**Hand-over note: visit to a maker of arm prostheses**

The customer sells to limb-fitting clinics from a catalogue. They want a powered right hand for medium-sized adults who have lost a hand below the elbow. Two muscle signals, to open and to close, control it. Wearers need a key grip, a fingertip pinch, a grip round a bottle, a pointing finger and a hook for bags. They must be able to change between these without the other hand. It is worn without a glove, so the back must be smooth, with no screws in sight.

- **Volume:** 120 a year.
- **Size:** at most 210 mm from socket rim to middle fingertip, and 85 mm across the knuckles.
- **Mass:** 380 g without socket and battery. Wearers complain about weight first.
- **Wrist:** it mates with the 38 mm quick-disconnect coupling that the clinics already fit. This has four M3 screws on a 30 mm circle, clicks for turning by hand, and a four-way contact. The socket's rim is 51 mm across.
- **Supply:** 7.4 V from a pack in the socket, 2 A and 15 W at most.
- **Loads:** a 12 kg bag hooked on four fingers; a 15 N key grip; 0.5 kg held between fingertips; 50 N on the pad of a straight finger; 40 N on the pad or the back of a bent fingertip.
- **Speed:** every digit goes from open to closed within 1.2 s.
- **Holding:** a grip stays on without current.
- **Environment:** −5 to 40 °C, rain and splashes, and a 1 m drop. It needn't survive under water.
- **Service:** a clinic must be able to swap one finger with its drive, using hand tools, and leave the other fingers in place.
- **Cost:** €3,500 to build each hand, and no more than €20,000 for all tooling.

Processes and suppliers are open.

The designer's answer:

### What a fingertip does to a small drive

The bag puts 30 N on each finger, halfway along its first segment. At the wrist that makes 120 N × 0.12 m = 14 N·m.

The hard case is the fingertip. The middle joint follows the knuckle, so a push on the pad works through both joints. Near the open position the middle joint turns about 1.8 times as fast as the knuckle. A push 30 mm beyond the middle joint then has an effective lever of 43 + 30 + 1.82 × 30 ≈ 128 mm, and 40 N gives 5.1 N·m at the knuckle.

### Choosing the layout

| Question | Option | Sized at the limit | Result |
|---|---|---|---|
| Place of finger motors | In the first segments | Motor, gearhead and encoder are 38 mm long; the little finger has 33 mm between axles | Too long |
| | Side by side in the palm | 12.6 mm housings, 17 to 21 mm apart | Taken |
| Finger drive | Worm wheel at the knuckle, 12.6 mm pitch diameter | 5.1 N·m / 6.3 mm = 810 N on a module 0.6 tooth 4 mm wide: 810 / (4 × 0.6 × 0.33) ≈ 1,000 MPa in bending | Bronze fails |
| | One tendon | Only pulls; can't hold a push on the fingertip's back | Fails a load |
| | Lead screw and crank | 1,020 N shared by up to six turns of thread | Taken |
| Thumb swing | Set by hand | Needs the other hand | Fails the brief |
| | Motor, worm and wheel | 0.45 N·m, holds without current | Taken |
| Covers | Injection moulded | Eight shapes at about €4,000 a mould = €32,000 | Over the tooling limit |
| | Sintered nylon | No moulds | Taken |

The finger motors are 10 mm in diameter. They fan together toward the wrist, where neighbouring axes come within about 12.8 mm, so 13 mm motors of this length would touch.

### Finger: screw, crank and open stop

A 16:1 gearmotor turns a 4 mm screw with 1 mm lead. Its nut runs in acetal guides and works a 7 mm crank through two steel links.

- **Thrust:** 4.6 mN·m × 16 × 0.8 = 59 mN·m at stall. With friction of 0.15 this gives about 130 N.
- **Torque:** the crank's lever is 5 mm open and 7 mm at 55°, so 0.65 to 0.9 N·m.
- **Pinch:** at 39° the tip presses with 130 × 6.7 / 90 ≈ 10 N.
- **Speed:** 12,000 rpm / 16 moves the nut 12.5 mm/s, and the stroke is 9.9 mm.
- **Holding:** the lead angle is 5.4° and the friction angle about 10°, so the screw locks itself.

A 4 × 9 mm thrust bearing takes the closing force. In opening, the screw's collar rubs on the bronze retainer, so a finger opens with roughly half its closing force. That is enough, because grips close.

A straight finger shouldn't load its drive. Two tails on the frame land on the housing just behind the knuckle. At 50 N they carry 50 × 128 / 7.25 ≈ 880 N on 3.9 mm², or 230 MPa, which 7075 aluminium bears.

A crossed link from the housing bends the middle joint and saves four motors of 13 g each. It is worst loaded in the little finger: about 640 N, and 680 MPa at its rear knee. Hard 301 strip is therefore needed.

### Thumb: one motor inside, one across the wrist

The thumb is long enough to hold its own gearmotor. The motor sits in a mount that rocks on two pins, and its screw pushes an 11.5 mm crank. The lever is 10 mm at both ends of the 60° bend, so the pad gives 130 × 9.9 / 78.5 = 16 N there.

The swing motor gives 2.2 mN·m × 16 × 42/18 × 21 × 0.26 = 0.45 N·m over 70°. Three disc springs clamp the worm wheel as a clutch that slips at 0.9 N·m, so a knock puts no more than that on the teeth. A magnet behind the clutch reports the thumb's true angle after a slip.

### Materials and processes for 120 hands a year

| Pieces | Material | Process and what it asks |
|---|---|---|
| Chassis, drive housings, finger and tip frames, thumb carrier, frame and mount | Aluminium 7075-T6 | Milled (mount turned first), anodised; inside corners rounded for the cutter |
| Wrist platform | Aluminium 7075-T6 | Turned, drilled |
| Shells, finger covers and ends, thumb halves | PA12 | Sintered, painted; palm walls 1.3 mm |
| Drive and coupling links | Spring steel 301 | Laser-cut flat, eyes reamed |
| Return springs | Spring steel 301 | Wound |
| Lead screws, clutch parts, wrist ring | Stainless 303 | Turned |
| Swing worm, finger axles | Stainless 420 | Turned, hardened, ground |
| Nuts, retainers, made bushes, mount cap | Phosphor bronze | Turned |
| Worm wheel; spur gears | Phosphor bronze; bronze and 303 | Turned, hobbed |
| Nut guides; spacers and board posts | Acetal | Milled; turned |
| Button, thumb boot, palm liner | Silicone | Pressed; the boot's mould needs two slides |
| Grip pads | Nitrile | Pressed |
| Neck seal; screw wipers | Silicone; nitrile | Laser-cut sheet |
| Controller board | FR4 | Six layers, populated, varnished |

The rubbers stay flexible at −5 °C. Nylon covers take knocks better than a brittle shell would.

Bought parts are the gearmotors, thrust bearings, sintered bushes, disc springs, magnet, Hall sensor, pins, screws, threaded inserts, O-ring and wrist coupling.

### Keeping splashes off the board

Fingers need open slots to bend, so the barrier stands behind the knuckles. A comb on the back shell and a rib on the palm shell close round the drive housings, with greased gaps. A liner, boot and neck seal close the thumb's opening. The housings' mouths, with screw threads and nuts, stay open to wet.

### Wires and the 2 A limit

Each motor has a six-wire lead, with a dot of colour on its plug and socket. The thumb's lead crosses the bend joint between ties on the motor and the carrier, and the swing joint in a slack loop from there to a grommet in the liner.

A finger's motor draws about 1 A at stall. The digits close together at 0.3 A each and then tighten two at a time, while the processor holds the sum to 2 A.

### Assembly and swapping a finger

1. Build each finger on its housing, and the thumb on its carrier.
2. Fit the swing drive to the chassis, then the thumb on its removable axle.
3. Slide in four finger modules from the front, one M3 screw each.
4. Close the wrist, fit the board, then the shells. Four screws from the palm hold both shells, so the back stays clean.

To swap a finger, take off the shells, unplug its lead on top of the board, remove its screw and slide it out.

### Check against the brief

- **Length and width:** met, 188 mm against 210 mm and 77 mm against 85 mm.
- **Mass:** missed. The pieces add up to an estimated 430 g against 380 g; metal frames and six gearmotors are the price of the loads and grips. We know no cheap way to save 50 g: would your wearers accept about 430 g, plus a few grams a finger for the larger bearings below?
- **Wrist fit:** met, with a 38 mm plug, four M3 screws on a 30 mm circle, a four-way contact and a 51 mm ring to match the rim.
- **Grips without the other hand:** not shown yet. Four separate fingers and two powered thumb axes can form them, and both muscle signals reach the board, but how two signals choose a grip isn't in the model yet. That must be worked out, then tested with wearers.
- **12 kg bag:** met in the fingers, 30 × 23 / 5 = 138 N on a bearing rated at 640 N. The coupling's bending strength is to be tested.
- **Key grip, 15 N:** 16 N calculated; the margin is thin, so to be tested.
- **0.5 kg pinch:** needs friction of 4.9 / (2 × 10) = 0.25 at the pads; to be tested.
- **50 N, straight finger:** met by calculation: 230 MPa on the tails and 680 MPa in the link, where 7075-T6 yields at about 500 MPa and full-hard 301 at about 960 MPa.
- **40 N, bent finger:** missed on the pad near open. Just off the stop the screw sees 5.1 N·m / 5 mm = 1,020 N, 1.6 times the bearing's static rating; from about 28° it is within it. The fingers have no overload release, so each needs a larger thrust bearing, with a static rating above 1,020 N. The housing must grow to hold it, which adds some mass and takes room between the drives, where the middle one now slides past a shell post with only 0.5 mm to spare. On the back, the same force lands on the bronze retainer, 1,020 N / 30 mm² = 34 MPa, but the coupling link is then in compression: to be tested.
- **1.2 s closing:** met unloaded, 0.8 s for the fingers and the thumb's swing, 0.9 s for its bend.
- **Holding without current:** met by calculation, 5.4° of lead against about 10° of friction; to be tested under vibration.
- **Supply, 2 A and 15 W:** not met as set. The 2 A limit covers the motors alone, 14.8 W at 7.4 V; the board takes up to 0.1 A more, and a full pack gives 8.4 V. The motors' limit must come down to 15 / 8.4 − 0.1 = 1.68 A, rounded down, so only one digit at a time can tighten to stall.
- **Smooth back:** met on the back of the hand; thumb screws, finger axles and the axles' screws can be seen in their holes. Must these be out of sight too? If so, the holes need plugs.
- **Temperature, splashes, 1 m drop:** to be tested.
- **Finger swap:** met with the present housings; that the larger ones still slide out past the shell post is to be checked.
- **Build cost and tooling:** not costed. Sintered covers and metal cut from stock serve them, but the hand must be priced against €3,500, and its tooling, with six rubber moulds, against €20,000.

The model that follows still has the small finger bearings, and nothing has been done to make it lighter. We can't release the hand until the larger bearings are in, the other open points above are settled, and you have answered the questions about its mass and visible screws.

design.py (build123d, millimetres) builds the pieces and their assembly, and ends with product, the parts list, where each made piece names the folder of its shop programs. Part 1 of 3:

FILE: design.py
"""Right myoelectric prosthetic hand: four lead-screw fingers, a thumb that a worm swings and a lead screw bends, and a passive wrist.

The hand's own axes: X from the wrist ring to the fingers, Y toward the thumb, Z out of the back.
"""
import math
from functools import cache

from build123d import *


# ---- Pose
WRIST_HEIGHT, WRIST_DROOP = 60.4, 7
MIDDLE_POSE, SWING_POSE, BEND_POSE = 40, 42, 36
KNUCKLE_TRAVEL, STOP_MARGIN = 90, 2
SWING_LIMITS, BEND_LIMITS, WRIST_TURN = (35, 105), (10, 70), 165

# ---- Fits
PRESS, BUSH_PRESS, RUNNING, BOND_GAP, PLAY, END_PLAY, GAP, LEAD_IN = 0.01, 0.02, 0.03, 0.04, 0.04, 0.1, 0.4, 0.3
AXLE, PIN = 3, 2
CORNER, WIDE_CORNER = 1.7, 2.1  # inside corners of milled pieces
THRUST_BEARING = (4, 9, 4)  # F4-9M: bore, outside, height
FINGER_BUSH, PIVOT_BUSH, BUSH_EDGE = (4, 7.7), (5, 3), 0.15  # H7 seat and length

# ---- Fingers: knuckle centre, fan angle, length of the first segment
FINGERS = {
    "index": ((99, 24.5, 7), 2.5, 43),
    "middle": ((99, 3.5, 7), -0.2, 46),
    "ring": ((94.5, -15.5, 5.5), -5.5, 43),
    "little": ((89, -32.5, 2.5), -9.7, 33),
}
ROOT_HALF_WIDTH = {43: 8.3, 46: 8.7, 33: 7.6}
COUPLER_LENGTH = {43: 44, 46: 46.9, 33: 34.3}
ROOT_R, NOSE_R, FINGER_FULLNESS = 9.2, 6.9, 2.8
TONGUE_WIDTH, FRAME_INSIDE, FRAME_WIDTH, LINK_SLOT = 7.5, 7.9, 10.5, 1.7
FRAME_R, FRAME_DEPTH, FRAME_WEB, WEB_START, WEB_SHARE = 3, 4.4, 1.2, 9.5, 0.46
FRAME_TAIL, FRAME_HUB, TAIL_RUN = (8, 4.2), 5, 7  # the extension stop; tail: reach behind the knuckle axle and height
CRANK, BASE_PIN, END_PIN = (7, -35), (5.5, 54), (4.9, -45)  # radius and angle with the finger open
COUPLER_SHEET, COUPLER_EYE, COUPLER_BORE = 1.52, 2, 2.03
REAR_KNEE, FRONT_KNEE = (5, 0.1, 2.7), (4.2, -4, -0.7)  # of the coupling link: distance from its eye, lower and upper edge
LINK_SHEET, LINK_LENGTH, LINK_EYES, LINK_WAIST = 0.91, 15, (3, 2.1), (10, 2.8)  # eyes: radii at nut and crank; waist: place and width
AXLE_HEAD, AXLE_GRIP, AXLE_TAP, AXLE_SLOT = (4, 1.6), FRAME_WIDTH + END_PLAY, 4.8, (0.9, 0.7)
TANG_END, TANG_LOW, TANG_TOP, TIP_SCREW = 17, -4.2, 0, (13, -6.7)
SPRING_ROOM, SPRING_FLOOR, EYE_FLOOR = 5, 3.1, 6.8  # slots of the tip frame
SPRING_WIRE, SPRING_R, SPRING_TURNS, SPRING_PITCH = 0.5, 2.5, 8, 0.51
SPRING_LEG, SPRING_SLOPE, SPRING_PRELOAD = 9, 12, 90
# Rows of a lofted body: x, half width, underside, top
END_ROWS = [(3.4, 7, -7, 7), (12, 6.9, -6.9, 6.9), (20, 6.7, -7, 6.4), (27, 6.4, -8.6, 3.9), (33, 6, -10, 1.2)]
END_TIP, END_PAD, PAD_CAP = 7, ((22, 0, -3), 17), 15.6  # the pad's rear edge and slope, and where it wraps the tip
PEG, PEG_HEIGHT = 2.4, 1.4  # locate the bonded rubber pads
END_PEGS = [(6, 0), (12, 0)]

# ---- Drive train, measured from the gearhead's face toward the load
MOTOR_D, ENCODER_LENGTH, LEAD_OUTLET = 10, 3, 1.5
DIGIT_MOTOR, SWING_MOTOR = (11, 24), (11, 16)  # lengths of gearhead and motor
NOSE_THREAD, NOSE_LENGTH, NOSE_PILOT, FINE_PITCH = 6, 3, (6.5, 0.8), 0.5
SHAFT_D, SHAFT_FLAT, SHAFT_END, SHAFT_SOCKET, SOCKET_PLAY, CHIP_ROOM = 2, 0.7, 6.2, (3.3, 6.4), 0.1, 0.4
SEAT_MOUTH, RETAINER_LENGTH, LOCK_GROOVE, LOCK_SCREW = 0.5, 5.4, (8, 3, 2.5), (2.5, 3)  # groove: diameter, middle, width
RETAINER_FLANGE, RETAINER_THREAD, RETAINER_WALL, RETAINER_BORE, RUN_OUT = 11.4, (10, 3.6), 1.2, 4.2, 0.9  # thread: diameter and end
COLLAR_D, COLLAR_WIDTH, SHOULDER_BORE = 7.5, 1, 4.4
WIPER = (6.5, 3.9, 0.5)  # outside, bore, thickness
THRUST_START = RETAINER_LENGTH + END_PLAY + COLLAR_WIDTH
THRUST_END = THRUST_START + THRUST_BEARING[2]
SCREW_D, SCREW_LEAD, SCREW_THREAD = 4, 1, (11.4, 27.8)
NUT_D, NUT_WIDTH, TRUNNION, TRUNNION_SPAN, SPACER = 6.6, 5.8, 3.5, 11.2, (3.5, 2.1)

# ---- Drive housing, from the knuckle axis
SCREW_DROP, MOTOR_FACE = -6.5, -34
HOUSING_FRONT, HOUSING_TOP, HOUSING_BASE, HOUSING_WIDTH, HUB_R, RIDGE_TOP = -6.5, -0.2, -13.6, 12.6, 3.1, 2.4
MOUTH_END, MOUTH_FLOOR, MOUTH_ROOF = -22.6, -11.2, -2.1
GUIDE_FRONT, GUIDE_LIP, GUIDE_THICK, GUIDE_GROOVE, GUIDE_SCREW, GUIDE_EAR = -6.6, 0.7, 2, 1.4, (-17.5, 0), 2.8
SUNK_HEAD = (4.48, 1.24)  # ISO 10642 M2
KEEL_CENTRE, KEEL_LENGTH, KEEL_WIDTH, KEEL_HEIGHT, FIXING = -21, 17, 6, 1.3, -17

# ---- Thumb
WORM_MODULE, WORM_PITCH_D, WORM_LENGTH, WORM_CENTRE, WORM_HEEL, WORM_BORE = 0.6, 6.4, 8, 17, 24, 8.2
HEEL_BUSH, HEEL_FLANGE = 4, (8, 1.5)  # length; flange: diameter and thickness
WHEEL_TEETH, WHEEL_WIDTH, FLANK_HOLLOW, BACKLASH = 21, 4, 0.06, 0.03
WORM_OFFSET = (WORM_PITCH_D + WORM_MODULE * WHEEL_TEETH) / 2
WORM_LEAD, LEAD_ANGLE = math.pi * WORM_MODULE, math.degrees(math.atan(WORM_MODULE / WORM_PITCH_D))
SPUR_MODULE, PINION_TEETH, GEAR_TEETH, SPUR_WIDTH, GEAR_SEAT, GEAR_FLAT = 0.4, 18, 42, 2.5, -2.8, 1.1
SWING_X, SWING_Y, SWING_Z = 11.5, 6, -15.5  # centre of the swing wheel
BEND_X, BEND_OFFSET = 41, 15
CLUTCH_D, CLUTCH_BORE, CLUTCH_WASHER, CLUTCH_HEAD, CLUTCH_FLATS, CLUTCH_THREAD = 10, 5, 0.5, 1.5, 6, 4
CLUTCH_NECK, NECK_SEAL = (8, 1.3), 1  # the collar's diameter and length under the seal; the seal's thickness
MAGNET, SENSOR, SENSOR_LEGS = (10, 7), (4, 3.2, 1.5), (0.4, 1.27, 1.6, 4)  # legs: thickness, pitch, length to the bend and beyond it
DISC_SPRING, DISC_SPRINGS = (5.2, 0.5, 0.06), 3  # DIN 2093 A 10: bore, thickness, and the dish that is left of 0.25 at 330 N
CARRIER_WIDTH, CARRIER_HALF, CARRIER_TOP, CARRIER_HEAD, CARRIER_END, LUG_R = 8, 3.3, 2.6, 6.5, 49, 4.5
CARRIER_START = SWING_X + WHEEL_WIDTH / 2 + CLUTCH_WASHER + CLUTCH_NECK[1]
BEND_CRANK, CRANK_FORK, BARREL_D = (11.5, 131), (4.6, 5.8), 6.5  # crank: radius and angle; its fork: width and floor
MOUNT_D, MOUNT_LENGTH, MOUNT_WEB, MOUNT_PIVOT, MOUNT_PIN, PIN_FLOORS = 11.8, 12, 4.6, 2.3, 5, 7.6  # floors: between the blind holes of the pins
BEND_COLLAR, BEND_THREAD, CAP_THREAD, CAP_SLOT = MOUNT_WEB + THRUST_BEARING[2], (13, 32), 10, (1.7, 0.7)
CAP_START = BEND_COLLAR + COLLAR_WIDTH + END_PLAY
TIE_HOLE, TIE_GROOVE = (3, 43, 5), (6.6, 1.1)  # for the motor lead's tie; hole: diameter, x and height; groove: diameter and depth
SWING_AXLE, SWING_AXLE_X, THUMB_AXLE, SET_SCREW = 55, 1.3, 16, (22.3, 2.5)  # set screw: x and length
STOP_ARM, STOP_POST, STOP_NOSE = 6.2, (2.6, 6), 1.3
THUMB_FRAME_WIDTH, THUMB_ROOT_WIDTH, THUMB_ROOT_R, BRIDGE, WHEEL_POCKET, WHEEL_ROOF, WORM_WALL = 15.4, 12.2, 3.4, (6.6, 10.3), 7.3, 1.3, 6.2
BEND_PIVOT, SHELL_PEG = (20.5, 10.2), (4, 32, 12)  # peg: diameter, x and z
THUMB_SCREWS, THUMB_TIP_SCREW = [(17.5, 12.3), (23.5, 12.3)], (70, 9)
THUMB_ROWS = [(-2, 10.7, -7.4, 18.6), (5, 10.8, -7.3, 20), (17, 10.8, -2.8, 22.3), (26, 10.6, 0.2, 23.8), (33, 10.2, 1.4, 24.6),
              (45, 9.4, 1.7, 21.8), (57, 8.6, 1.3, 18.6), (67, 8.1, -0.2, 15.5), (73, 7.7, -1.7, 13.2), (78, 7.1, -2.3, 11.2)]
THUMB_HEEL, THUMB_TIP, THUMB_WALL = 12, 11, 1.2
THUMB_PAD, THUMB_PEGS = ((69, 0, 3.2), 6), [(8, 0), (13, 0)]
BOOT_ROWS = [(37, 13.2, -10.5, 22.5), (41, 13.2, -10.5, 22.5)]
BOOT_ENDS, BOOT_WALL, BOOT_BASE, BOOT_RIB = 19, 1.1, -2, (22.5, 25.5)
THUMB_OPENING = [(17.8, -9.3, 9), (61.4, -9.3, 10), (61.4, 28.8, 11), (17.8, 28.8, 15)]
LINER_WALL, LINER_FLOOR, LINER_SQUEEZE = 1.2, 0.8, 0.2
GROMMET_AT, GROMMET, GROMMET_SLIT = (24, -2.5), (5, 2.1, 2), (8, 0.8)  # grommet: outside, bore, height

# ---- Wrist: a quick-disconnect coupling on four M3 screws; only the ring and the socket's rim show
WRIST_D, RING_WIDTH, RING_BORE, RING_STEP, RING_EDGE = 51, 2.5, 47.6, 0.8, 0.2
PLATFORM_RIM, PLATFORM_BORE, BOLT_CIRCLE, BOLT_START = 3, 22, 30, -25
PLUG_D, PLUG_FLANGE, BOLT_SEAT, COUPLING_END, RECEIVER_D = 38, 1.5, -5.6, -19, 45
WRIST_LEADS = (-1.7, -3, 7.5)

# ---- Chassis and board
PLATE, PLATE_FRONT, FLANGE, BOLT_BOSS, RIB = 3, -10, 5.2, 3.2, 2
LITTLE_LEDGE, INDEX_LEDGE, PLATE_STEP = (-4.6, 9), 5.5, -1.5  # edges of the plate under the outer fingers, and the y of the step in its underside
BOLT_THREADS = [FLANGE, *[FLANGE + 1.1] * 3]  # the first is blind
PLATE_TOP = FINGERS["index"][0][2] + HOUSING_BASE
POST_D, POST_TOP, BOARD_POST, AXLE_POST = 4, 2.5, (4.6, 2.2), 3.6
BOARD_POSTS = [(47, 13), (72, 13.6), (57, -3.8), (45.5, -18)]
SHELL_POSTS = [(81, 13.8), (81, -5.2), (53, -19), (20, 25)]
PLATE_WINDOWS = [(28.5, -3, 17, 7), (42, 21.6, 30, 7)]
BOARD_Z, BOARD_THICK, BOARD_REAR = 10, 1, 36
# Motor sockets along the board's rear edge: reference, y, on the underside. The fingers' lie on top, where a module is unplugged in plain view
MOTOR_SOCKETS = {"INDEX": ("J2", 12, False), "MIDDLE": ("J3", 2.1, False), "RING": ("J4", -7.8, False), "LITTLE": ("J5", -18.5, False),
                 "BEND": ("J6", 1.8, True), "SWING": ("J7", 11.7, True)}
SENSOR_SOCKET = ("J8", 20.5)  # on the underside
BOARD_OUTLINE = [(BOARD_REAR, -25.5, 1), (50, -27.5, 1), (50, -16, 2.8), (56, -16, 2.8), (56, -28.5, 1), (77, -30, 2), (77, 28, 2),
                 (42, 28, 2), (38, 24, 1), (26, 24, 2), (26, 17, 2), (BOARD_REAR, 17, 1)]

# ---- Shells. Rows: x, little-finger side, thumb side, palm, back, widest line, fullness of the back on each side and of the palm
PALM_ROWS = [
    (0, -25.5, 25.5, -25.5, 25.5, 0, 2, 2, 2),
    (5, -25.5, 25.7, -25.6, 25.3, 0, 2, 2.05, 2.05),
    (12, -26.2, 27, -25.5, 24.6, 0, 2.05, 2.2, 2.3),
    (18, -27.5, 29.2, -25.1, 23.8, 0, 2.1, 2.3, 2.55),
    (25, -29.1, 32.4, -24.4, 22.9, 0.5, 2.2, 2.4, 2.7),
    (32, -31.6, 35.7, -23.5, 22.2, 1.5, 2.3, 2.45, 2.8),
    (40, -34.3, 36.5, -22.6, 21.8, 2, 2.35, 2.65, 2.9),
    (55, -38, 36.3, -21.5, 21.2, 2.5, 2.5, 3.1, 3.3),
    (72, -40.7, 35.3, -20.5, 20.2, 3, 2.8, 3.8, 3.8),
    (86, -42, 34.8, -19.3, 19.3, 3, 3, 5, 3.8),
    (96, -42.4, 34.7, -18, 18.8, 4, 3, 6, 3.8),
    (106, -42.5, 34.7, -17, 18.2, 4, 3, 6.4, 3.8),
]
SHELL_WALL, SEAM_Z, LAP, LAP_SPAN, BOSS_D, SCREW_BOSS = 1.3, -3, 1.8, (4, 77.2), 4.7, 6.4
BULKHEAD_GAP = 0.25  # where the lap ends, a wall from each shell closes the palm behind the knuckles
LAP_BREAKS = [((16, 29), (-50, 0)), ((16, 22), (0, 50))]  # beside the little finger's motor and the chassis's corner
WEBS = [(14.2, 4.6), (-6.3, 4), (-25, 3.4)]  # valleys between the knuckles: y and depth at the front edge
FRONT_EDGE = [(100, 40), (100.4, 33), (101, 25), (102.2, 18.5), (103.4, 14.2), (101.8, 10.5), (100.5, 4), (101, -2), (101.8, -6.3),
              (99.6, -11), (97.5, -17), (97.3, -22), (97.6, -25), (95, -29.5), (93.4, -36), (91.5, -42), (89, -50)]
EDGE_ROLL, BUTTON_ROUND = (0.6, 7), 0.6  # the shell thins by so much, over such a length, toward its front edge; the button's rim is rounded
DIMPLE, DIMPLES = (3.5, 0.35), [((43.1, 33.7, 13), (0, 0.8, 0.6)), ((44.3, 36.2, 6.7), (0, 1, 0.12))]  # on the thumb's shoulder: size; places and normals
BUTTON_AT, BUTTON_NORMAL, BUTTON_D, BUTTON_SEAT, BUTTON_REACH = (30, 22.3, 19.3), (-0.05, 0.36, 0.93), 13, 3, 6.6
BUTTON_NECK, BUTTON_LEDGE, BUTTON_SQUEEZE = 11, 2, 0.15
PALM_FACE, PALM_TILT, PALM_PAD = (78, -2, -17.1), (2.7, -14, 0), (56, 16, 2.6)
PALM_HOLLOW = (53, -24, 2.8)  # for the little finger's tip in a fist: x, y, depth
PALM_PEGS, SHELL_SCREW, SCREW_WAY = [(-3, -19), (-3, -8), (-3, 8), (-3, 21)], 20, 5.2

LOW = (Align.CENTER, Align.CENTER, Align.MIN)
HIGH = (Align.CENTER, Align.CENTER, Align.MAX)


# ======== Geometry helpers
def polar(radius, angle, centre=(0, 0)):
    return centre[0] + radius * math.cos(math.radians(angle)), centre[1] + radius * math.sin(math.radians(angle))


def heading(a, b):
    return math.degrees(math.atan2(b[1] - a[1], b[0] - a[0]))


def belt(*pulleys):
    """The face inside a belt laid anticlockwise round circles (x, y, r); a negative r is a hollow, 0 a sharp corner."""
    runs = []
    for a, b in zip(pulleys, pulleys[1:] + pulleys[:1]):
        normal = heading(a, b) - math.degrees(math.acos((a[2] - b[2]) / math.dist(a[:2], b[:2])))
        runs.append((polar(a[2], normal, a), polar(b[2], normal, b)))
    edges = []
    for (start, end), (following, _) in zip(runs, runs[1:] + runs[:1]):
        edges.append(Edge.make_line(start, end))
        if math.dist(end, following) > 1e-6:
            edges.append(Edge.make_tangent_arc(end, Vector(end) - Vector(start), following))
    return Face(Wire(edges))


def contour(*corners):
    """The face inside corners (x, y) or (x, y, fillet radius), listed anticlockwise."""
    pulleys = []
    for before, corner, after in zip(corners[-1:] + corners[:-1], corners, corners[1:] + corners[:1]):
        turn = (heading(corner, after) - heading(before, corner) + 180) % 360 - 180
        r = math.copysign(corner[2], turn) if len(corner) > 2 else 0
        pulleys.append((*polar(r / math.cos(math.radians(turn / 2)), heading(before, corner) + 90 + turn / 2, corner), r))
    return belt(*pulleys)


def block(x, y, z):
    return Solid.make_box(x[1] - x[0], y[1] - y[0], z[1] - z[0], Plane((x[0], y[0], z[0])))


def rod(d, start, end):
    along = Vector(end) - Vector(start)
    return Solid.make_cylinder(d / 2, along.length, Plane(start, z_dir=along))


def cross_hole(d, x=0, z=0, half=30):
    return rod(d, (x, -half, z), (x, half, z))


def across(face, width, centre=0):
    """A side profile (x, z) extruded to a width along Y."""
    return Solid.extrude(Plane.XZ.offset(width / 2 - centre) * face, (0, width, 0))


def turned(*profile):
    """A body of revolution about Z from its outline (diameter, z)."""
    with BuildPart() as body:
        with BuildSketch(Plane.XZ):
            Polygon(*[(d / 2, z) for d, z in profile], align=None)
        revolve(axis=Axis.Z)
    return body.part


def flatted(d, flat, start, end):
    """A shaft along Z with a flat on its +X side."""
    return rod(d, (0, 0, start), (0, 0, end)).cut(block((flat, d), (-d, d), (start - 1, end + 1)))


def ramp(value, start, end):
    t = min(max((value - start) / (end - start), 0), 1)
    return t * t * (3 - 2 * t)


def even(rows, count):
    """Rows at even steps, on curves that pass through the given ones and never overshoot them."""
    steps = [math.hypot(b[0] - a[0], max(abs(v - u) for u, v in zip(a[1:4], b[1:4]))) for a, b in zip(rows, rows[1:])]
    rates = [[(v - u) / h for u, v in zip(a, b)] for a, b, h in zip(rows, rows[1:], steps)]
    slopes = [rates[0], *([2 * p * q / (p + q) if p * q > 0 else 0 for p, q in zip(a, b)] for a, b in zip(rates, rates[1:])), rates[-1]]
    out = []
    for i in range(count):
        s, k = i * sum(steps) / (count - 1), 0
        while k < len(steps) - 1 and s > steps[k]:
            s, k = s - steps[k], k + 1
        t, h = s / steps[k], steps[k]
        out.append([(1 + 2 * t) * (1 - t) ** 2 * a + t * (1 - t) ** 2 * h * p + t * t * (3 - 2 * t) * b + t * t * (t - 1) * h * q
                    for a, b, p, q in zip(rows[k], rows[k + 1], slopes[k], slopes[k + 1])])
    return out


def oval(angle, fullness):
    """A point of the unit superellipse."""
    c, s = polar(1, angle)
    size = (abs(c) ** fullness + abs(s) ** fullness) ** (1 / fullness)
    return c / size, s / size


def skin(rings, wall=lambda point: 0):
    """A smooth solid through rings of points that stand across X; with a wall's thickness at each point, the room inside it."""
    def inset(i, k):
        ring, ahead, behind = rings[i], rings[min(i + 1, len(rings) - 1)], rings[max(i - 1, 0)]
        normal = (ring[(k + 1) % len(ring)] - ring[k - 1]).cross(ahead[k] - behind[k]).normalized()
        return ring[k] - Vector(0, normal.Y, normal.Z) * (wall(ring[k]) / (1 - normal.X ** 2))

    count = len(rings[0])
    return Solid.make_loft([Wire([Edge.make_spline([inset(i, k) for k in range(count)], periodic=True, parameters=list(range(count + 1)))])
                            for i in range(len(rings))])


def limb(rows, fullness, start=None, end=None, wall=0):
    """A digit lofted through rows. start, end: (depth, fullness in plan, fullness from the side) of a round end beyond the row."""
    def cap(row, inner, way, depth, plan, side):
        x, half, low, high = row
        drift = (low + high - inner[2] - inner[3]) / 2 / abs(x - inner[0])
        for angle in range(12, 85, 12):
            s, tall = oval(90 - angle, side)
            middle, reach = (low + high) / 2 + drift * (depth - wall) * s, (high - low) / 2 * tall
            yield x + way * (depth - wall) * s, half * (1 - s ** plan) ** (1 / plan), middle - reach, middle + reach

    rows = [(x, half - wall, low + wall, high - wall) for x, half, low, high in rows]
    rows = [*reversed(list(cap(rows[0], rows[1], -1, *start)) if start else []), *rows, *(cap(rows[-1], rows[-2], 1, *end) if end else [])]
    outline = [oval(angle, fullness) for angle in range(-75, 285, 15)]
    return skin([[Vector(x, half * c, (low + high + (high - low) * s) / 2) for c, s in outline] for x, half, low, high in even(rows, 36)])


def gear_outline(module, teeth, backlash=BACKLASH):
    """Involute teeth of 20 degrees, one of them on +X."""
    pitch_r = module * teeth / 2
    base, root, tip = pitch_r * math.cos(math.radians(20)), pitch_r - 1.25 * module, pitch_r + module

    def half_angle(r):
        roll = lambda at: math.tan(math.acos(min(base / at, 1))) - math.acos(min(base / at, 1))
        return math.degrees((math.pi * module / 2 - backlash) / (2 * pitch_r) + roll(pitch_r) - roll(r))

    radii, edges = [root + (tip - root) * k / 5 for k in range(6)], []
    for angle in (360 * k / teeth for k in range(teeth)):
        rising, falling = ([Vector(polar(r, angle + side * half_angle(r))) for r in radii] for side in (-1, 1))
        edges += [Edge.make_spline(rising), Edge.make_three_point_arc(rising[-1], polar(tip, angle), falling[-1]), Edge.make_spline(falling[::-1]),
                  Edge.make_three_point_arc(falling[0], polar(root, angle + 180 / teeth), polar(root, angle + 360 / teeth - half_angle(root)))]
    return Face(Wire(edges))


def pegs(seat, places, room=0):
    """Pegs that stand on a pad's back; with room, their holes."""
    peg = turned((0, -0.3), (PEG + room, -0.3), (PEG + room, 0), (PEG + room - 0.3, PEG_HEIGHT + room), (0, PEG_HEIGHT + room))
    return [seat * Pos(*place) * peg for place in places]


# ======== Places, in the hand's axes
HAND = Pos(0, 0, WRIST_HEIGHT) * Rot(0, WRIST_DROOP, 0) * Rot(90, 0, 0)
ALONG_X, ALONG_Y, FLIP = Rot(0, 90, 0), Rot(-90, 0, 0), Rot(180, 0, 0)
FINGER_DRIVE = Pos(MOTOR_FACE, 0, SCREW_DROP) * ALONG_X
WORM_Z = SWING_Z + WORM_OFFSET
SWING_DRIVE = Pos(SWING_X, SWING_Y - WORM_CENTRE, WORM_Z) * ALONG_Y * Rot(0, 0, 90)
GEAR_FACE = SWING_Y - WORM_CENTRE + SEAT_MOUTH
SWING_MOTOR_Z = WORM_Z + SPUR_MODULE * (PINION_TEETH + GEAR_TEETH) / 2
SWING_MOTOR_AT = Pos(SWING_X, GEAR_FACE + NOSE_LENGTH, SWING_MOTOR_Z) * Rot(90, 0, 0) * Rot(0, 0, 200)
CARRIER = Pos(0, SWING_Y, SWING_Z) * Rot(-90 - SWING_POSE, 0, 0)
THUMB = CARRIER * Pos(BEND_X, 0, BEND_OFFSET) * Rot(0, -BEND_POSE, 0)
BUTTON = Plane(BUTTON_AT, z_dir=BUTTON_NORMAL).location
PALM_SEAT = Pos(*PALM_FACE) * Rot(*PALM_TILT) * Rot(0, 0, -7)
END_SEAT, THUMB_SEAT = (Pos(*edge) * Rot(0, slope, 0) for edge, slope in (END_PAD, THUMB_PAD))
WRIST_BOLTS = [polar(BOLT_CIRCLE / 2, BOLT_START + 90 * k) for k in range(4)]
CLUTCH_FACE = SWING_X - WHEEL_WIDTH / 2 - CLUTCH_WASHER - DISC_SPRINGS * DISC_SPRING[1] - DISC_SPRING[2]
SWING_BUSH_LENGTH, FRONT_BUSH_X = CLUTCH_FACE - CLUTCH_HEAD - END_PLAY, CARRIER_END + END_PLAY
BLOCK_FRONT, BLOCK_SIDE, BLOCK_FLOOR = SWING_X + WORM_WALL, SWING_Y - WORM_CENTRE + WORM_HEEL + HEEL_BUSH, WORM_Z + HOUSING_BASE - SCREW_DROP
STOP_REAR = BLOCK_FRONT - STOP_POST[0]
SENSOR_AT = Pos(FLANGE + END_PLAY + SENSOR[0] / 2, BLOCK_SIDE - GAP, BLOCK_FLOOR + SENSOR[2] / 2)
BARREL_AT = polar(BEND_CRANK[0], BEND_CRANK[1] - BEND_POSE)
BARREL, MOUNT = (THUMB * Pos(x, 0, z) * Rot(0, -heading(BARREL_AT, BEND_PIVOT), 0) for x, z in (BARREL_AT, BEND_PIVOT))
BEND_DRIVE = MOUNT * Pos(MOUNT_PIVOT, 0, 0) * Rot(0, -90, 0)


def nut_place(bend):
    """Where the nut stands along its screw at a knuckle angle."""
    x, z = polar(CRANK[0], CRANK[1] - bend)
    return x - math.sqrt(LINK_LENGTH ** 2 - (z - SCREW_DROP) ** 2)


class Finger:
    """The places of one finger's links: a slider-crank at the knuckle and a crossed four-bar to the end segment."""

    def __init__(self, number, name):
        centre, fan, self.length = FINGERS[name]
        self.number, self.name = number, name
        end_pin = polar(END_PIN[0], END_PIN[1] - MIDDLE_POSE, (self.length, 0))
        reach = math.hypot(*end_pin)
        spread = math.acos((BASE_PIN[0] ** 2 + reach ** 2 - COUPLER_LENGTH[self.length] ** 2) / (2 * BASE_PIN[0] * reach))
        self.bend = heading((0, 0), end_pin) + math.degrees(spread) - BASE_PIN[1]
        base_pin, nut = polar(BASE_PIN[0], BASE_PIN[1] + self.bend), (nut_place(self.bend), SCREW_DROP)
        side = lambda point: Pos(point[0], 0, point[1])
        self.base = Pos(*centre) * Rot(0, 0, fan)
        self.drive = self.base * FINGER_DRIVE
        self.first = self.base * Rot(0, self.bend, 0)
        self.middle = self.first * Pos(self.length, 0, 0)
        self.end = self.middle * Rot(0, MIDDLE_POSE, 0)
        self.nut = self.base * side(nut)
        self.link = self.nut * Rot(0, -heading(nut, polar(CRANK[0], CRANK[1] - self.bend)), 0)
        self.coupler = self.first * side(base_pin) * Rot(0, -heading(base_pin, end_pin), 0)
        self.crank_pin, self.end_pin = self.first * side(polar(*CRANK)), self.first * side(end_pin)


fingers = index, middle, ring, little = [Finger(k + 1, name) for k, name in enumerate(FINGERS)]


# ======== Shells
def knuckle_line(y):
    """The x of the row of knuckles at y."""
    return FINGERS["middle"][0][0] - 13 * ramp(y, 6, -50)


def edge_roll(point):
    """How far the back sinks at a point, to blend into the fingers' roots."""
    depth, length = EDGE_ROLL
    return depth * ramp(point.X - knuckle_line(0.75 * point.Y), 2 - length, 4)


@cache
def palm_body(wall=0):
    """The palm from the round wrist to the knuckle mounds."""
    rings = []
    for x, y0, y1, z0, z1, mid, ulnar, radial, palmar in even(PALM_ROWS, 32):
        rings.append([])
        for angle in (*range(-108, 0, 12), *range(0, 180, 3), *range(180, 252, 12)):
            c, s = oval(angle, radial if 0 <= angle <= 90 else ulnar if 90 < angle <= 180 else palmar)
            y, z = (y0 + y1 + (y1 - y0) * c) / 2, mid + (z1 - mid if s > 0 else mid - z0) * s
            ahead = x - knuckle_line(y)
            for web, depth in WEBS:
                z -= max(s, 0) * 0.9 * ramp(ahead, -45, -4) * math.exp(-((y - web * (1 + ahead / 130)) / 5) ** 2)
                z -= max(s, 0) * (depth - 0.9) * ramp(ahead, -9, 7) * math.exp(-((y - web) / 3.2) ** 2)
            z -= min(s, 0) * PALM_HOLLOW[2] * math.exp(-((x - PALM_HOLLOW[0]) / 12) ** 2 - ((y - PALM_HOLLOW[1]) / 9) ** 2)
            rings[-1].append(Vector(x, y, z))
    return skin(rings, lambda point: wall or edge_roll(point))


def finger_gate(setback, top):
    """The room in front of the palm that the closed fingers need."""
    edge = lambda finger, x, y: tuple((finger.base * Pos(x - setback, y, 0)).position)[:2]
    front = -ROOT_R
    outline = contour(edge(little, front, -20), edge(little, 30, -20), edge(index, 30, 20), edge(index, front, 20), edge(middle, front, 0),
                      edge(ring, front, 7), edge(little, front, 8))
    return Solid.extrude(Pos(0, 0, top) * outline, (0, 0, -40))


@cache
def shell_outside():
    with BuildPart() as body:
        add(palm_body())
        add(finger_gate(0, SEAM_Z), mode=Mode.SUBTRACT)
        add(PALM_SEAT * block((-40, 40), (-60, 60), (-20, 0)), mode=Mode.SUBTRACT)
    return body.part


def finger_lane(finger, sides, heights):
    return finger.base * block((-40, 0), sides, heights)


def back_bulkhead():
    """A comb that comes down between the drive housings to the chassis; its gaps are packed with silicone grease."""
    rear, gap, half = LAP_SPAN[1] + BULKHEAD_GAP, BULKHEAD_GAP, HOUSING_WIDTH / 2 + BULKHEAD_GAP
    with BuildPart() as wall:
        add(block((rear, rear + SHELL_WALL), (-50, 50), (-20, 30)))
        with BuildPart(mode=Mode.SUBTRACT):
            for finger in fingers:
                add([finger_lane(finger, (-half, half), (-40, HOUSING_TOP + gap)), finger_lane(finger, (-TONGUE_WIDTH / 2 - gap, TONGUE_WIDTH / 2 + gap), (-40, RIDGE_TOP + gap))])
                add([finger.base * Pos(0, 0, gap) * ear_backing(gap), finger.base * across(guide_outline(HOUSING_FRONT, -gap), 2 * half)])
                add(finger_lane(finger, (-2.5 * half, 0), (-40, HOUSING_BASE + gap)))
            add([finger_lane(finger, sides, (-40, SEAM_Z + gap - finger.base.position.Z)) for finger, sides in ((little, (-20, 0)), (index, (0, 20)))])
            with Locations((*SHELL_POSTS[0], WORM_Z + WORM_WALL + gap)):
                Box(20, RIB + 2 * gap, 20, align=HIGH)
        add(palm_body(SHELL_WALL / 2), mode=Mode.INTERSECT)
    return wall.part


def palm_bulkhead():
    """A rib that comes up round the chassis; it keeps further off on the little finger's side, where the shell swings in."""
    gap, half, underside = BULKHEAD_GAP, HOUSING_WIDTH / 2, HOUSING_BASE - PLATE - BULKHEAD_GAP
    with BuildPart() as wall:
        add(block((LAP_SPAN[1] - SHELL_WALL, LAP_SPAN[1]), (-50, 50), (-30, 0)))
        with BuildPart(mode=Mode.SUBTRACT):
            for finger, (near, far) in ((little, LITTLE_LEDGE), (index, (-30, INDEX_LEDGE))):
                add([finger_lane(finger, (-half - 2 * gap, half + gap), (HOUSING_BASE - gap, 10)), finger_lane(finger, (near - 2 * gap, far + gap), (underside, 10))])
            add(block((60, 90), (-25, PLATE_STEP + gap), (ring.base.position.Z + underside, 10)))
            add(ring.base * rod(6.4, (FIXING, 0, underside - 1.7), (FIXING, 0, 0)))  # a housing screw's head
    return wall.part


@cache
def make_back_shell():
    with BuildPart() as room:  # leaves the button's collar and the screw bosses
        add(palm_body(SHELL_WALL))
        add(BUTTON * rod(BUTTON_D + 3, (0, 0, -BUTTON_SEAT), (0, 0, 3)), mode=Mode.SUBTRACT)
        add([rod(BOSS_D, (x, y, POST_TOP), (x, y, 30)) for x, y in SHELL_POSTS], mode=Mode.SUBTRACT)
    with BuildPart() as shell:
        add(palm_body())
        add(room.part, mode=Mode.SUBTRACT)
        with BuildSketch(Plane.XY.offset(SEAM_Z)):  # scalloped round the finger roots
            with BuildLine():
                Spline(*FRONT_EDGE)
                Polyline(FRONT_EDGE[-1], (0.1, FRONT_EDGE[-1][1]), (0.1, FRONT_EDGE[0][1]), FRONT_EDGE[0])
            make_face()
        extrude(amount=40, dir=(0, 0, 1), mode=Mode.INTERSECT)
        for finger, side in ((index, 1), (little, -1)):  # the cheeks sweep back under the outer knuckles
            low = SEAM_Z - finger.base.position.Z
            add(finger.base * across(contour((-ROOT_R, low - 2), (20, low - 2), (20, 2), (3, 2), (0, low + 1, 6), (-ROOT_R, low)), 24, 6 * side),
                mode=Mode.SUBTRACT)
        add(back_bulkhead())
        add([Plane(place, z_dir=normal) * rod(DIMPLE[0], (0, 0, -DIMPLE[1]), (0, 0, 1)) for place, normal in DIMPLES], mode=Mode.SUBTRACT)
        add([BUTTON * rod(d, (0, 0, -depth), (0, 0, 3)) for d, depth in ((BUTTON_D, BUTTON_LEDGE), (BUTTON_NECK, BUTTON_SEAT + 1))], mode=Mode.SUBTRACT)
        fillet(shell.edges().filter_by(GeomType.BSPLINE).sort_by_distance(BUTTON_AT)[0], BUTTON_ROUND)
        add([rod(3, (x, y, POST_TOP), (x, y, POST_TOP + 5.5)) for x, y in SHELL_POSTS], mode=Mode.SUBTRACT)  # M2 heat-set inserts
    return shell.part


def shell_screw_seat():
    return POST_TOP + 4.8 - SHELL_SCREW


def plate_underside(x, y):
    return (ring if x > 42 and y < -1 else index).base.position.Z + HOUSING_BASE - PLATE


@cache
def make_palm_shell():
    with BuildPart() as room:
        add(palm_body(SHELL_WALL))
        add(PALM_SEAT * block((-40, 40), (-60, 60), (-20, PEG_HEIGHT + 1)), mode=Mode.SUBTRACT)
        add(finger_gate(SHELL_WALL, 0), mode=Mode.SUBTRACT)
        add(palm_bulkhead(), mode=Mode.SUBTRACT)
        add([rod(SCREW_BOSS, (x, y, plate_underside(x, y)), (x, y, -30)) for x, y in SHELL_POSTS], mode=Mode.SUBTRACT)
    with BuildPart() as lap:  # tongues that lie inside the back shell's rim
        add(palm_body(SHELL_WALL / 2) & block(LAP_SPAN, (-50, 50), (SEAM_Z - LAP, SEAM_Z - 0.2)))
        add(palm_body(SHELL_WALL + 0.2) & block(LAP_SPAN, (-50, 50), (SEAM_Z - 1, SEAM_Z + LAP)))
        add(palm_body(SHELL_WALL + 1.1), mode=Mode.SUBTRACT)
        add([block(x, y, (-10, 10)) for x, y in LAP_BREAKS], mode=Mode.SUBTRACT)
    with BuildPart() as shell:
        add(shell_outside())
        add(room.part, mode=Mode.SUBTRACT)
        add(block((0.1, 110), (-50, 50), (-30, SEAM_Z)), mode=Mode.INTERSECT)
        add(lap.part)
        for finger in fingers:  # the front wall stops under the chassis
            sides = -7 if finger is little else -11, 7 if finger is index else 14
            add(finger.base * block((-10.6 if finger is little else -14, 0), sides, (HOUSING_BASE - PLATE - 0.2, 0)), mode=Mode.SUBTRACT)
        with BuildSketch(Plane.XY.offset(PLATE_TOP - PLATE)):  # opening for the thumb boot
            add(contour(*THUMB_OPENING))
        extrude(amount=-20, mode=Mode.SUBTRACT)
        add(pegs(PALM_SEAT, PALM_PEGS, 0.1), mode=Mode.SUBTRACT)
        for x, y in SHELL_POSTS:
            add([rod(2.4, (x, y, -30), (x, y, plate_underside(x, y))), rod(4.3, (x, y, -30), (x, y, shell_screw_seat()))], mode=Mode.SUBTRACT)
    return shell.part


def button_plug():
    """Grips the shell's ledge like a grommet."""
    rim, neck, lip = BUTTON_D - 0.4, BUTTON_NECK + 2 * BUTTON_SQUEEZE, BUTTON_NECK + 1.4
    return turned((0, 2), (rim, 2), (rim, -BUTTON_LEDGE), (neck, -BUTTON_LEDGE), (neck, -BUTTON_SEAT), (lip, -BUTTON_SEAT), (BUTTON_NECK, -BUTTON_SEAT - 1), (0, -BUTTON_SEAT - 1))


def button_hollow():
    return turned((3.4, -1.6), (BUTTON_NECK - 2.2, -1.6), (BUTTON_NECK - 2, -BUTTON_SEAT - 1.5), (3, -BUTTON_SEAT - 1.5))


def button_stem():
    return turned((0, -BUTTON_SEAT), (3, -BUTTON_SEAT), (2.6, -BUTTON_REACH + 0.6), (1.2, -BUTTON_REACH), (0, -BUTTON_REACH))


@cache
def make_button_membrane():
    with BuildPart() as membrane:
        add(button_plug())
        add(BUTTON.inverse() * palm_body(), mode=Mode.INTERSECT)
        add(button_hollow(), mode=Mode.SUBTRACT)
        add(button_stem())  # reaches the switch on the board
    return membrane.part


@cache
def make_palm_pad():
    length, width, thick = PALM_PAD
    with BuildPart() as pad:
        with BuildSketch():
            RectangleRounded(width, length, 7)
        extrude(amount=-thick)
        fillet(pad.edges().group_by(Axis.Z)[0], thick - 0.6)
        add([cross_hole(1.6, x, -thick - 0.2, length) for x in (-4.2, -1.4, 1.4, 4.2)], mode=Mode.SUBTRACT)  # grip ribs
        add(pegs(Pos(), PALM_PEGS))
        for x, y in SHELL_POSTS[:2]:  # the shell's screws come out through the pad
            with Locations(PALM_SEAT.inverse() * Pos(Axis((x, y, 0), (0, 0, 1)).intersect(Plane(PALM_SEAT).offset(-thick / 2)))):
                Cylinder(SCREW_WAY / 2, 2 * thick, mode=Mode.SUBTRACT)
    return pad.part


# ======== Fingers
def frame_profile(length):
    """With the finger straight, both tails lie on the housing's ledges and take a push on the pad past the drive."""
    crank, web_end, throat, (reach, height) = polar(*CRANK), round(WEB_SHARE * length), HOUSING_TOP - CORNER, FRAME_TAIL
    tail = [(TAIL_RUN, FRAME_R + 4, -4), (FRAME_R - reach, height - FRAME_R, FRAME_R), (-reach, HOUSING_TOP, 0),
            (-math.sqrt((FRAME_HUB + CORNER + 0.01) ** 2 - throat ** 2), throat, -CORNER)]
    return belt(*tail, (0, 0, FRAME_HUB), (*crank, 2.2), (10.6, -FRAME_DEPTH - 2.1, -2.1), (web_end, 4 - FRAME_DEPTH, 4), (length, 0, FRAME_R))


@cache
def make_finger_frame(length=index.length):
    with BuildPart() as frame:
        with BuildSketch(Plane.XZ):
            add(frame_profile(length))
        extrude(amount=FRAME_WIDTH / 2, both=True)
        with BuildSketch(Plane.XY.offset(FRAME_WEB - FRAME_DEPTH)):
            Rectangle(3 * length, FRAME_INSIDE)
        extrude(amount=10, mode=Mode.SUBTRACT)
        with BuildSketch():  # both ends are open; a web stays under the coupling link
            with Locations((WEB_START + 1.5 - length / 2, 0), (round(WEB_SHARE * length) + length / 2, 0)):
                RectangleRounded(length, FRAME_INSIDE, CORNER)
        extrude(amount=-10, mode=Mode.SUBTRACT)
        add([cross_hole(AXLE), cross_hole(AXLE, length), cross_hole(PIN - PRESS, *polar(*CRANK))], mode=Mode.SUBTRACT)
    return frame.part


def make_middle_finger_frame():
    return make_finger_frame(middle.length)


def make_little_finger_frame():
    return make_finger_frame(little.length)


def joint_ball(radius):
    """The finger's section revolved about the middle axle."""
    with BuildPart() as ball:
        with BuildSketch():
            with BuildLine():
                Spline(*[Vector(oval(angle, FINGER_FULLNESS)) * radius for angle in range(90, 271, 15)], tangents=((-1, 0), (1, 0)))
                Line((0, -radius), (0, radius))
            make_face()
        revolve(axis=Axis.Y)
    return ball.part


def spring_leg_top(distance):
    """A point on the upper side of a spring leg, at a distance ahead of the coil."""
    return polar(distance, -SPRING_SLOPE, polar(SPRING_R + SPRING_WIRE / 2, 90 - SPRING_SLOPE))


@cache
def make_finger_cover(length=index.length):
    half, lane, floor, web_end = ROOT_HALF_WIDTH[length], FRAME_R + 0.15, -FRAME_DEPTH - 0.15, round(WEB_SHARE * length)
    rows = [(0, half, -ROOT_R, ROOT_R), (0.45 * length, 0.6 * half + 0.4 * NOSE_R, -8, 8), (length, NOSE_R, -NOSE_R, NOSE_R)]
    leg = [(length + x, z) for x, z in map(spring_leg_top, (-3, -SPRING_LEG - 2))]
    cheek, tail_top = (FRAME_WIDTH - FRAME_INSIDE) / 2, FRAME_TAIL[1] + 0.15
    tail_way = contour((-12, 0), (TAIL_RUN + 1, 0), (TAIL_RUN + 1, lane), (-4, tail_top), (-12, tail_top))
    with BuildPart() as cover:
        add(limb(rows, FINGER_FULLNESS, (ROOT_R, FINGER_FULLNESS, 2), (NOSE_R, FINGER_FULLNESS, 2)))
        with BuildPart(mode=Mode.SUBTRACT):
            add(across(belt((-12, lane, 0), (-12, floor, 0), (web_end, floor + 4, 4), (length, 0, lane)), FRAME_WIDTH + 0.3))
            add(block((-12, WEB_START + 1), (-FRAME_WIDTH / 2 - 0.15, FRAME_WIDTH / 2 + 0.15), (-12, 0)))
            add(cross_hole(2 * (BASE_PIN[0] + COUPLER_EYE + GAP), half=TONGUE_WIDTH / 2 + 0.25))
            add([across(tail_way, cheek + 0.3, side * (FRAME_WIDTH - cheek) / 2) for side in (-1, 1)])
            add(across(contour((0, 0), (length - 1, 0), (length - 1, lane), *leg, (length - 13, 6), (2, 7.8)), SPRING_ROOM + 0.8))
            add(across(contour((web_end + 2, floor), (length - 9, -9), (length + 9, -9), (length + 9, lane),
                               (length, lane + 0.45), (web_end + 2, lane + 0.45)), TONGUE_WIDTH + 0.7))
        with BuildSketch(Plane.XZ):  # clears the housing when the knuckle closes
            add(contour((-12, 0.6), (-12, -12), (18, -12), (14, -5.9), (0, -5.9), (0, 0.6)))
            Circle(5.95, mode=Mode.SUBTRACT)
        extrude(amount=12, both=True, mode=Mode.SUBTRACT)
        crease = across(contour((0, 0), polar(16, -143), polar(16, -97)), 24).cut(joint_ball(NOSE_R - 0.15))
        add(Pos(length, 0, 0) * crease, mode=Mode.SUBTRACT)
        add([cross_hole(AXLE_HEAD[0] + END_PLAY, x) for x in (0, length)], mode=Mode.SUBTRACT)
        x, z = polar(BASE_PIN[0], BASE_PIN[1] + next(f.bend for f in fingers if f.length == length))
        add([rod(PIN + 0.3, (x, 0, z), (x, -12, z)), cross_hole(PIN - 0.4, x, z)], mode=Mode.SUBTRACT)  # base pin and crank pin are pressed in and punched out here
        add(across(belt((*polar(*CRANK), PIN / 2 + 0.15), (polar(*CRANK)[0], -8, PIN)), 22), mode=Mode.SUBTRACT)
    return cover.part


def make_middle_finger_cover():
    return make_finger_cover(middle.length)


def make_little_finger_cover():
    return make_finger_cover(little.length)


@cache
def end_body():
    return limb(END_ROWS, FINGER_FULLNESS - 0.2, end=(END_TIP, 2.3, 2.2))


def thumb_pad_zone():
    """The thumb's pad runs out rearward along a slanted seam."""
    return across(contour((-12, -15), (30, -15), (30, 0), (4, 0, 14), (-12, -5.5)), 30)


def tip_zone():
    """The pad lies under the fingertip and wraps round its end."""
    return across(contour((-7, -15), (30, -15), (30, 15), (PAD_CAP, 15), (PAD_CAP, 0, 1), (2, 0, 5)), 30)


def tip_profile():
    return belt((0, 0, 3.3), (*polar(*END_PIN), 2.2), (7.4, TANG_LOW - WIDE_CORNER, -WIDE_CORNER), (TANG_END - 1, TANG_LOW + 1, 1), (TANG_END - 1, TANG_TOP - 1, 1),
                (5.4, TANG_TOP + WIDE_CORNER, -WIDE_CORNER))


@cache
def make_tip_frame():  # carries the middle joint and the link's pin in metal
    with BuildPart() as frame:
        with BuildSketch(Plane.XZ):
            add(tip_profile())
        extrude(amount=TONGUE_WIDTH / 2, both=True)
        add(Rot(0, -END_PIN[1], 0) * block((-15, SPRING_FLOOR), (-SPRING_ROOM / 2, SPRING_ROOM / 2), (-15, 15)), mode=Mode.SUBTRACT)
        add(block((-15, EYE_FLOOR), (-LINK_SLOT / 2, LINK_SLOT / 2), (-15, 15)), mode=Mode.SUBTRACT)
        add([cross_hole(FINGER_BUSH[0]), cross_hole(PIN - PRESS, *polar(*END_PIN)), rod(2, (TIP_SCREW[0], 0, TANG_LOW), (TIP_SCREW[0], 0, TANG_TOP))], mode=Mode.SUBTRACT)
    return frame.part


@cache
def make_finger_end():
    with BuildPart() as end:
        add(end_body())
        add([joint_ball(NOSE_R + GAP), cross_hole(9.4)], mode=Mode.SUBTRACT)  # socket over the first segment's nose
        add(across(contour((0, 0), (0, -12), polar(18, -38)), 20), mode=Mode.SUBTRACT)
        add(across(contour((0, 0), (0, -12), polar(18, -35)), LINK_SLOT + 2 * GAP), mode=Mode.SUBTRACT)  # for the coupling link's knee in a fist
        with BuildPart(mode=Mode.SUBTRACT):  # sockets for the tip frame's tang and the spring's leg
            add(across(contour((0, -8), (7.4, -8), (7.4, TANG_LOW), (TANG_END + 0.3, TANG_LOW), (TANG_END + 0.3, TANG_TOP + 0.2), (0, TANG_TOP + 0.2)), TONGUE_WIDTH + 0.3))
            add(across(contour((0, 0), (SPRING_LEG + 1.6, 0), spring_leg_top(SPRING_LEG + 1), spring_leg_top(0)), SPRING_ROOM + 0.4))
        with Locations(Pos(TIP_SCREW[0], 0, TIP_SCREW[1]) * FLIP):
            CounterSinkHole(1.1, SUNK_HEAD[0] / 2, 3, 90)
        add([END_SEAT * tip_zone(), *pegs(END_SEAT, END_PEGS, 0.1)], mode=Mode.SUBTRACT)
    return end.part


@cache
def make_finger_pad():
    with BuildPart() as pad:
        add(END_SEAT.inverse() * end_body())
        add(tip_zone(), mode=Mode.INTERSECT)
        add(pegs(Pos(), END_PEGS))
    return pad.part


@cache
def make_coupling_link(length=index.length):
    span, (rear, rear_low, rear_high), (front, front_low, front_high) = COUPLER_LENGTH[length], REAR_KNEE, FRONT_KNEE
    with BuildPart() as link:
        with BuildSketch():  # cranked over the knuckle axle and under the spring at these knees
            add(belt((0, 0, COUPLER_EYE), (rear, rear_low - 3.5, -3.5), (span - front, front_low + 4, 4), (span, -0.1, COUPLER_EYE),
                     (span - front, front_high + 2.6, -2.6), (rear, rear_high - 4, 4)))
            with Locations((0, 0), (span, 0)):
                Circle(COUPLER_BORE / 2, mode=Mode.SUBTRACT)
        extrude(amount=COUPLER_SHEET)
    return link.part


def make_middle_coupling_link():
    return make_coupling_link(middle.length)


def make_little_coupling_link():
    return make_coupling_link(little.length)


@cache
def make_drive_link():  # pulls the finger shut and pushes it open; the waist passes the knuckle's hub
    (nut_eye, pin_eye), (waist, width), sweep_r = LINK_EYES, LINK_WAIST, 10
    with BuildPart() as link:
        with BuildSketch():
            add(belt((0, 0, nut_eye), (waist, -width / 2 - sweep_r, -sweep_r), (LINK_LENGTH, 0, pin_eye), (waist, width / 2 + sweep_r, -sweep_r)))
            for x, bore in ((0, TRUNNION), (LINK_LENGTH, COUPLER_BORE)):
                with Locations((x, 0)):
                    Circle(bore / 2, mode=Mode.SUBTRACT)
        extrude(amount=LINK_SHEET)
    return link.part


def make_sleeve(outside, bore, length, edge=0.2):
    with BuildPart() as sleeve:
        Cylinder(outside / 2, length, align=LOW)
        chamfer(sleeve.edges().filter_by(GeomType.CIRCLE), edge)
        if bore:
            Hole(bore / 2)
    return sleeve.part


def make_crank_spacer():
    return make_sleeve(*SPACER, NUT_WIDTH)


def make_finger_bush():  # sized again after pressing; at the middle joint it is also the spring's arbor
    return make_sleeve(FINGER_BUSH[0] + BUSH_PRESS, AXLE, FINGER_BUSH[1], BUSH_EDGE)


def axle_outline(stock=0):
    (head, height), shank = AXLE_HEAD, AXLE - RUNNING + stock
    return [(head, -height), (head, 0), (shank, 0), (shank, AXLE_GRIP - LEAD_IN - stock / 2), (shank - stock - 2 * LEAD_IN, AXLE_GRIP)]


def make_finger_axle():  # slides in; its screw seats on its end and leaves the fork free
    with BuildPart() as axle:
        add(turned((0, -AXLE_HEAD[1]), *axle_outline(), (0, AXLE_GRIP)))
        with Locations((0, 0, AXLE_GRIP)):
            CounterBoreHole(0.8, 1, AXLE_TAP, AXLE_TAP + 0.8)
        with Locations((0, 0, -AXLE_HEAD[1])):
            Box(2 * AXLE_HEAD[0], *AXLE_SLOT, align=LOW, mode=Mode.SUBTRACT)
    return axle.part

def spring_wrap():
    return 360 * SPRING_TURNS + MIDDLE_POSE


@cache
def make_return_spring():  # takes up the links' play; 4 N mm open, 12 N mm and 1040 MPa closed
    with BuildPart() as spring:
        coil = Edge.make_helix(SPRING_PITCH, SPRING_PITCH * spring_wrap() / 360, SPRING_R)
        with BuildSketch(Plane(coil @ 0, z_dir=coil % 0)):
            Circle(SPRING_WIRE / 2)
        sweep(path=coil, is_frenet=True)
        for face in spring.faces().filter_by(GeomType.PLANE):
            extrude(face, amount=SPRING_LEG, dir=(face.normal_at().X, face.normal_at().Y, 0))
    return spring.part


# ======== Drives
def drive_bore():
    """Diameter and end of each step in a finger's housing: the retainer's thread and its core, the H7 bearing seat, the wiper's seat and the way out."""
    thread, end = RETAINER_THREAD
    return [(thread, end + END_PLAY), (thread - FINE_PITCH, end + END_PLAY + RUN_OUT), (THRUST_BEARING[1], THRUST_END), (WIPER[0], THRUST_END + WIPER[2]), (SHOULDER_BORE, THRUST_END + 3)]


def worm_seat():
    """The H7 seat of the worm's bush with the hole for its lock screw, the worm's bore, and the seat of the flanged bush at its heel."""
    seat, lock, heel = THRUST_BEARING[1], LOCK_GROOVE[1], WORM_HEEL + HEEL_FLANGE[1]
    return [turned((0, 0), (seat, 0), (seat, THRUST_START), (WORM_BORE, THRUST_START), (WORM_BORE, heel), (0, heel)), rod(LOCK_SCREW[0], (0, 0, lock), (seat, 0, lock)),
            rod(PIVOT_BUSH[0], (0, 0, 0), (0, 0, WORM_HEEL + HEEL_BUSH))]


def guide_outline(front, play=0):
    """A nut guide with the ear for its screw; without play, its recess."""
    low, high, rear, r = MOUTH_FLOOR - GUIDE_LIP + CORNER, MOUTH_ROOF + GUIDE_LIP, MOUTH_END + CORNER, CORNER - play
    x, z = GUIDE_SCREW
    return belt((rear, low, r), (front, low - r, 0), (front, high - play, 0), (x + GUIDE_EAR + 1.2, high + 1, -1 - play), (x, z, GUIDE_EAR - play), (rear, high - CORNER, r))


def ear_backing(room=0):
    """The ridge is widened behind the guides' ears."""
    return across(contour((-29, HOUSING_TOP), (-10.5, HOUSING_TOP), (-14.5, RIDGE_TOP), (-23, RIDGE_TOP, 3)), HOUSING_WIDTH - 2 * (GUIDE_THICK - room))


@cache
def make_drive_housing():
    rear, ear = MOTOR_FACE + SEAT_MOUTH, polar(*BASE_PIN)
    with BuildPart() as housing:
        add(block((rear, HOUSING_FRONT), (-HOUSING_WIDTH / 2, HOUSING_WIDTH / 2), (HOUSING_BASE, HOUSING_TOP)))
        with BuildSketch(Plane.XZ) as tongue:
            add(contour((-29, HOUSING_TOP), (-29, MOUTH_ROOF), (0, MOUTH_ROOF), (0, RIDGE_TOP), (-23, RIDGE_TOP, 3)))
            add(belt((0, 0, HUB_R), (*ear, COUPLER_EYE)))
            fillet(tongue.vertices().filter_by_position(Axis.X, -HUB_R, -1.9), CORNER)
        extrude(amount=TONGUE_WIDTH / 2, both=True)
        add(ear_backing())
        add(across(contour((MOUTH_END, MOUTH_FLOOR, CORNER), (HOUSING_FRONT, MOUTH_FLOOR),
                           (HOUSING_FRONT, MOUTH_ROOF), (MOUTH_END, MOUTH_ROOF, CORNER)), 20), mode=Mode.SUBTRACT)
        add([across(guide_outline(HOUSING_FRONT), GUIDE_THICK, side * (HOUSING_WIDTH - GUIDE_THICK) / 2) for side in (-1, 1)], mode=Mode.SUBTRACT)
        add(block((0, 10), (-LINK_SLOT / 2, LINK_SLOT / 2), (-10, 10)), mode=Mode.SUBTRACT)
        with BuildSketch(Plane.XY.offset(HOUSING_BASE)):  # keel for the chassis's locating slot
            with Locations((KEEL_CENTRE, 0)):
                SlotOverall(KEEL_LENGTH - 2 * PLAY, KEEL_WIDTH - 2 * PLAY)
        extrude(amount=-KEEL_HEIGHT)
        add([cross_hole(FINGER_BUSH[0]), cross_hole(PIN - PRESS, *ear), cross_hole(2, *GUIDE_SCREW)], mode=Mode.SUBTRACT)
        add([FINGER_DRIVE * rod(d, (0, 0, 0), (0, 0, end)) for d, end in drive_bore()], mode=Mode.SUBTRACT)
        add(rod(3, (FIXING, 0, -20), (FIXING, 0, MOUTH_FLOOR)), mode=Mode.SUBTRACT)
    return housing.part


def nut_guide(side):
    """Closes the housing's side and keeps the nut from turning; the groove's end stops the closed finger."""
    closed = nut_place(KNUCKLE_TRAVEL + STOP_MARGIN)
    with BuildPart() as guide:
        with BuildSketch():
            add(guide_outline(GUIDE_FRONT, PLAY))
        extrude(amount=GUIDE_THICK / 2, both=True)
        with BuildSketch(Plane.XY.offset(side * GUIDE_THICK / 2)):
            SlotCenterPoint((GUIDE_FRONT, SCREW_DROP), (closed, SCREW_DROP), TRUNNION + 0.05)
        extrude(amount=-side * GUIDE_GROOVE, mode=Mode.SUBTRACT)
        with Locations(Plane((*GUIDE_SCREW, -side * GUIDE_THICK / 2), z_dir=(0, 0, -side))):
            CounterSinkHole(1.1, SUNK_HEAD[0] / 2, counter_sink_angle=90)
    return guide.part


def make_right_nut_guide():
    return nut_guide(-1)


def make_left_nut_guide():
    return nut_guide(1)


def shaft_socket():
    """The broached hole in which a gearhead's flatted shaft floats, and its pilot's chip room."""
    start, end = SHAFT_SOCKET
    pilot, offset = SHAFT_D / 2 + SHAFT_FLAT + SOCKET_PLAY, (SHAFT_FLAT - SHAFT_D / 2) / 2
    return [flatted(SHAFT_D + SOCKET_PLAY, SHAFT_FLAT + SOCKET_PLAY / 2, start, end), rod(pilot, (offset, 0, start), (offset, 0, end + CHIP_ROOM))]


def lead_screw_outline(collar, end):
    start, journal = SHAFT_SOCKET[0], SCREW_D - PRESS
    return [(journal - 0.4, start), (journal, start + 0.2), (journal, collar), (COLLAR_D, collar), (COLLAR_D, collar + COLLAR_WIDTH), (journal, collar + COLLAR_WIDTH),
            (journal, end - 0.6), (journal - 1.2, end)]


def make_lead_screw(collar=THRUST_START - COLLAR_WIDTH, end=SCREW_THREAD[1]):
    """The collar presses on the thrust bearing in a grip, and on bronze when the digit opens."""
    with BuildPart() as screw:
        add(turned((0, SHAFT_SOCKET[0]), *lead_screw_outline(collar, end), (0, end)))
        add(shaft_socket(), mode=Mode.SUBTRACT)
    return screw.part


def make_thumb_lead_screw():
    return make_lead_screw(BEND_COLLAR, BEND_THREAD[1])


def make_drive_nut():
    with BuildPart() as nut:
        Cylinder((TRUNNION - PLAY) / 2, TRUNNION_SPAN)
        chamfer(nut.edges().filter_by(GeomType.CIRCLE), BUSH_EDGE)
        Cylinder(NUT_D / 2, NUT_WIDTH)
        Cylinder(SCREW_D / 2, 2 * NUT_D, rotation=(0, 90, 0), mode=Mode.SUBTRACT)
    return nut.part


def make_screw_wiper():
    """Rubs on the lead screw's plain journal and keeps wet and grit from the thrust bearing, which is packed with waterproof grease."""
    outside, bore, thick = WIPER
    with BuildPart() as wiper:
        Cylinder(outside / 2, thick, align=LOW)
        Hole(bore / 2)
    return wiper.part


def spigot_outline(start):
    spigot = THRUST_BEARING[1] - 2 * PRESS
    return [(spigot, start), (spigot, RETAINER_LENGTH - BUSH_EDGE), (spigot - 2 * BUSH_EDGE, RETAINER_LENGTH)]


def retainer_outline():
    (thread, end), start = RETAINER_THREAD, SEAT_MOUTH + RUN_OUT
    relief = thread - 1.4 * FINE_PITCH
    return [(RETAINER_FLANGE, 0), (RETAINER_FLANGE, SEAT_MOUTH), (relief, SEAT_MOUTH), (relief, start), (thread, start), (thread, end), *spigot_outline(end)]


def worm_bush_outline():
    groove, centre, width = LOCK_GROOVE
    spigot, near, far = spigot_outline(0)[0][0], centre - width / 2, centre + width / 2
    return [(MOTOR_D, 0), (MOTOR_D, SEAT_MOUTH), (spigot, SEAT_MOUTH), (spigot, near), (groove, near), (groove, far), *spigot_outline(far)]
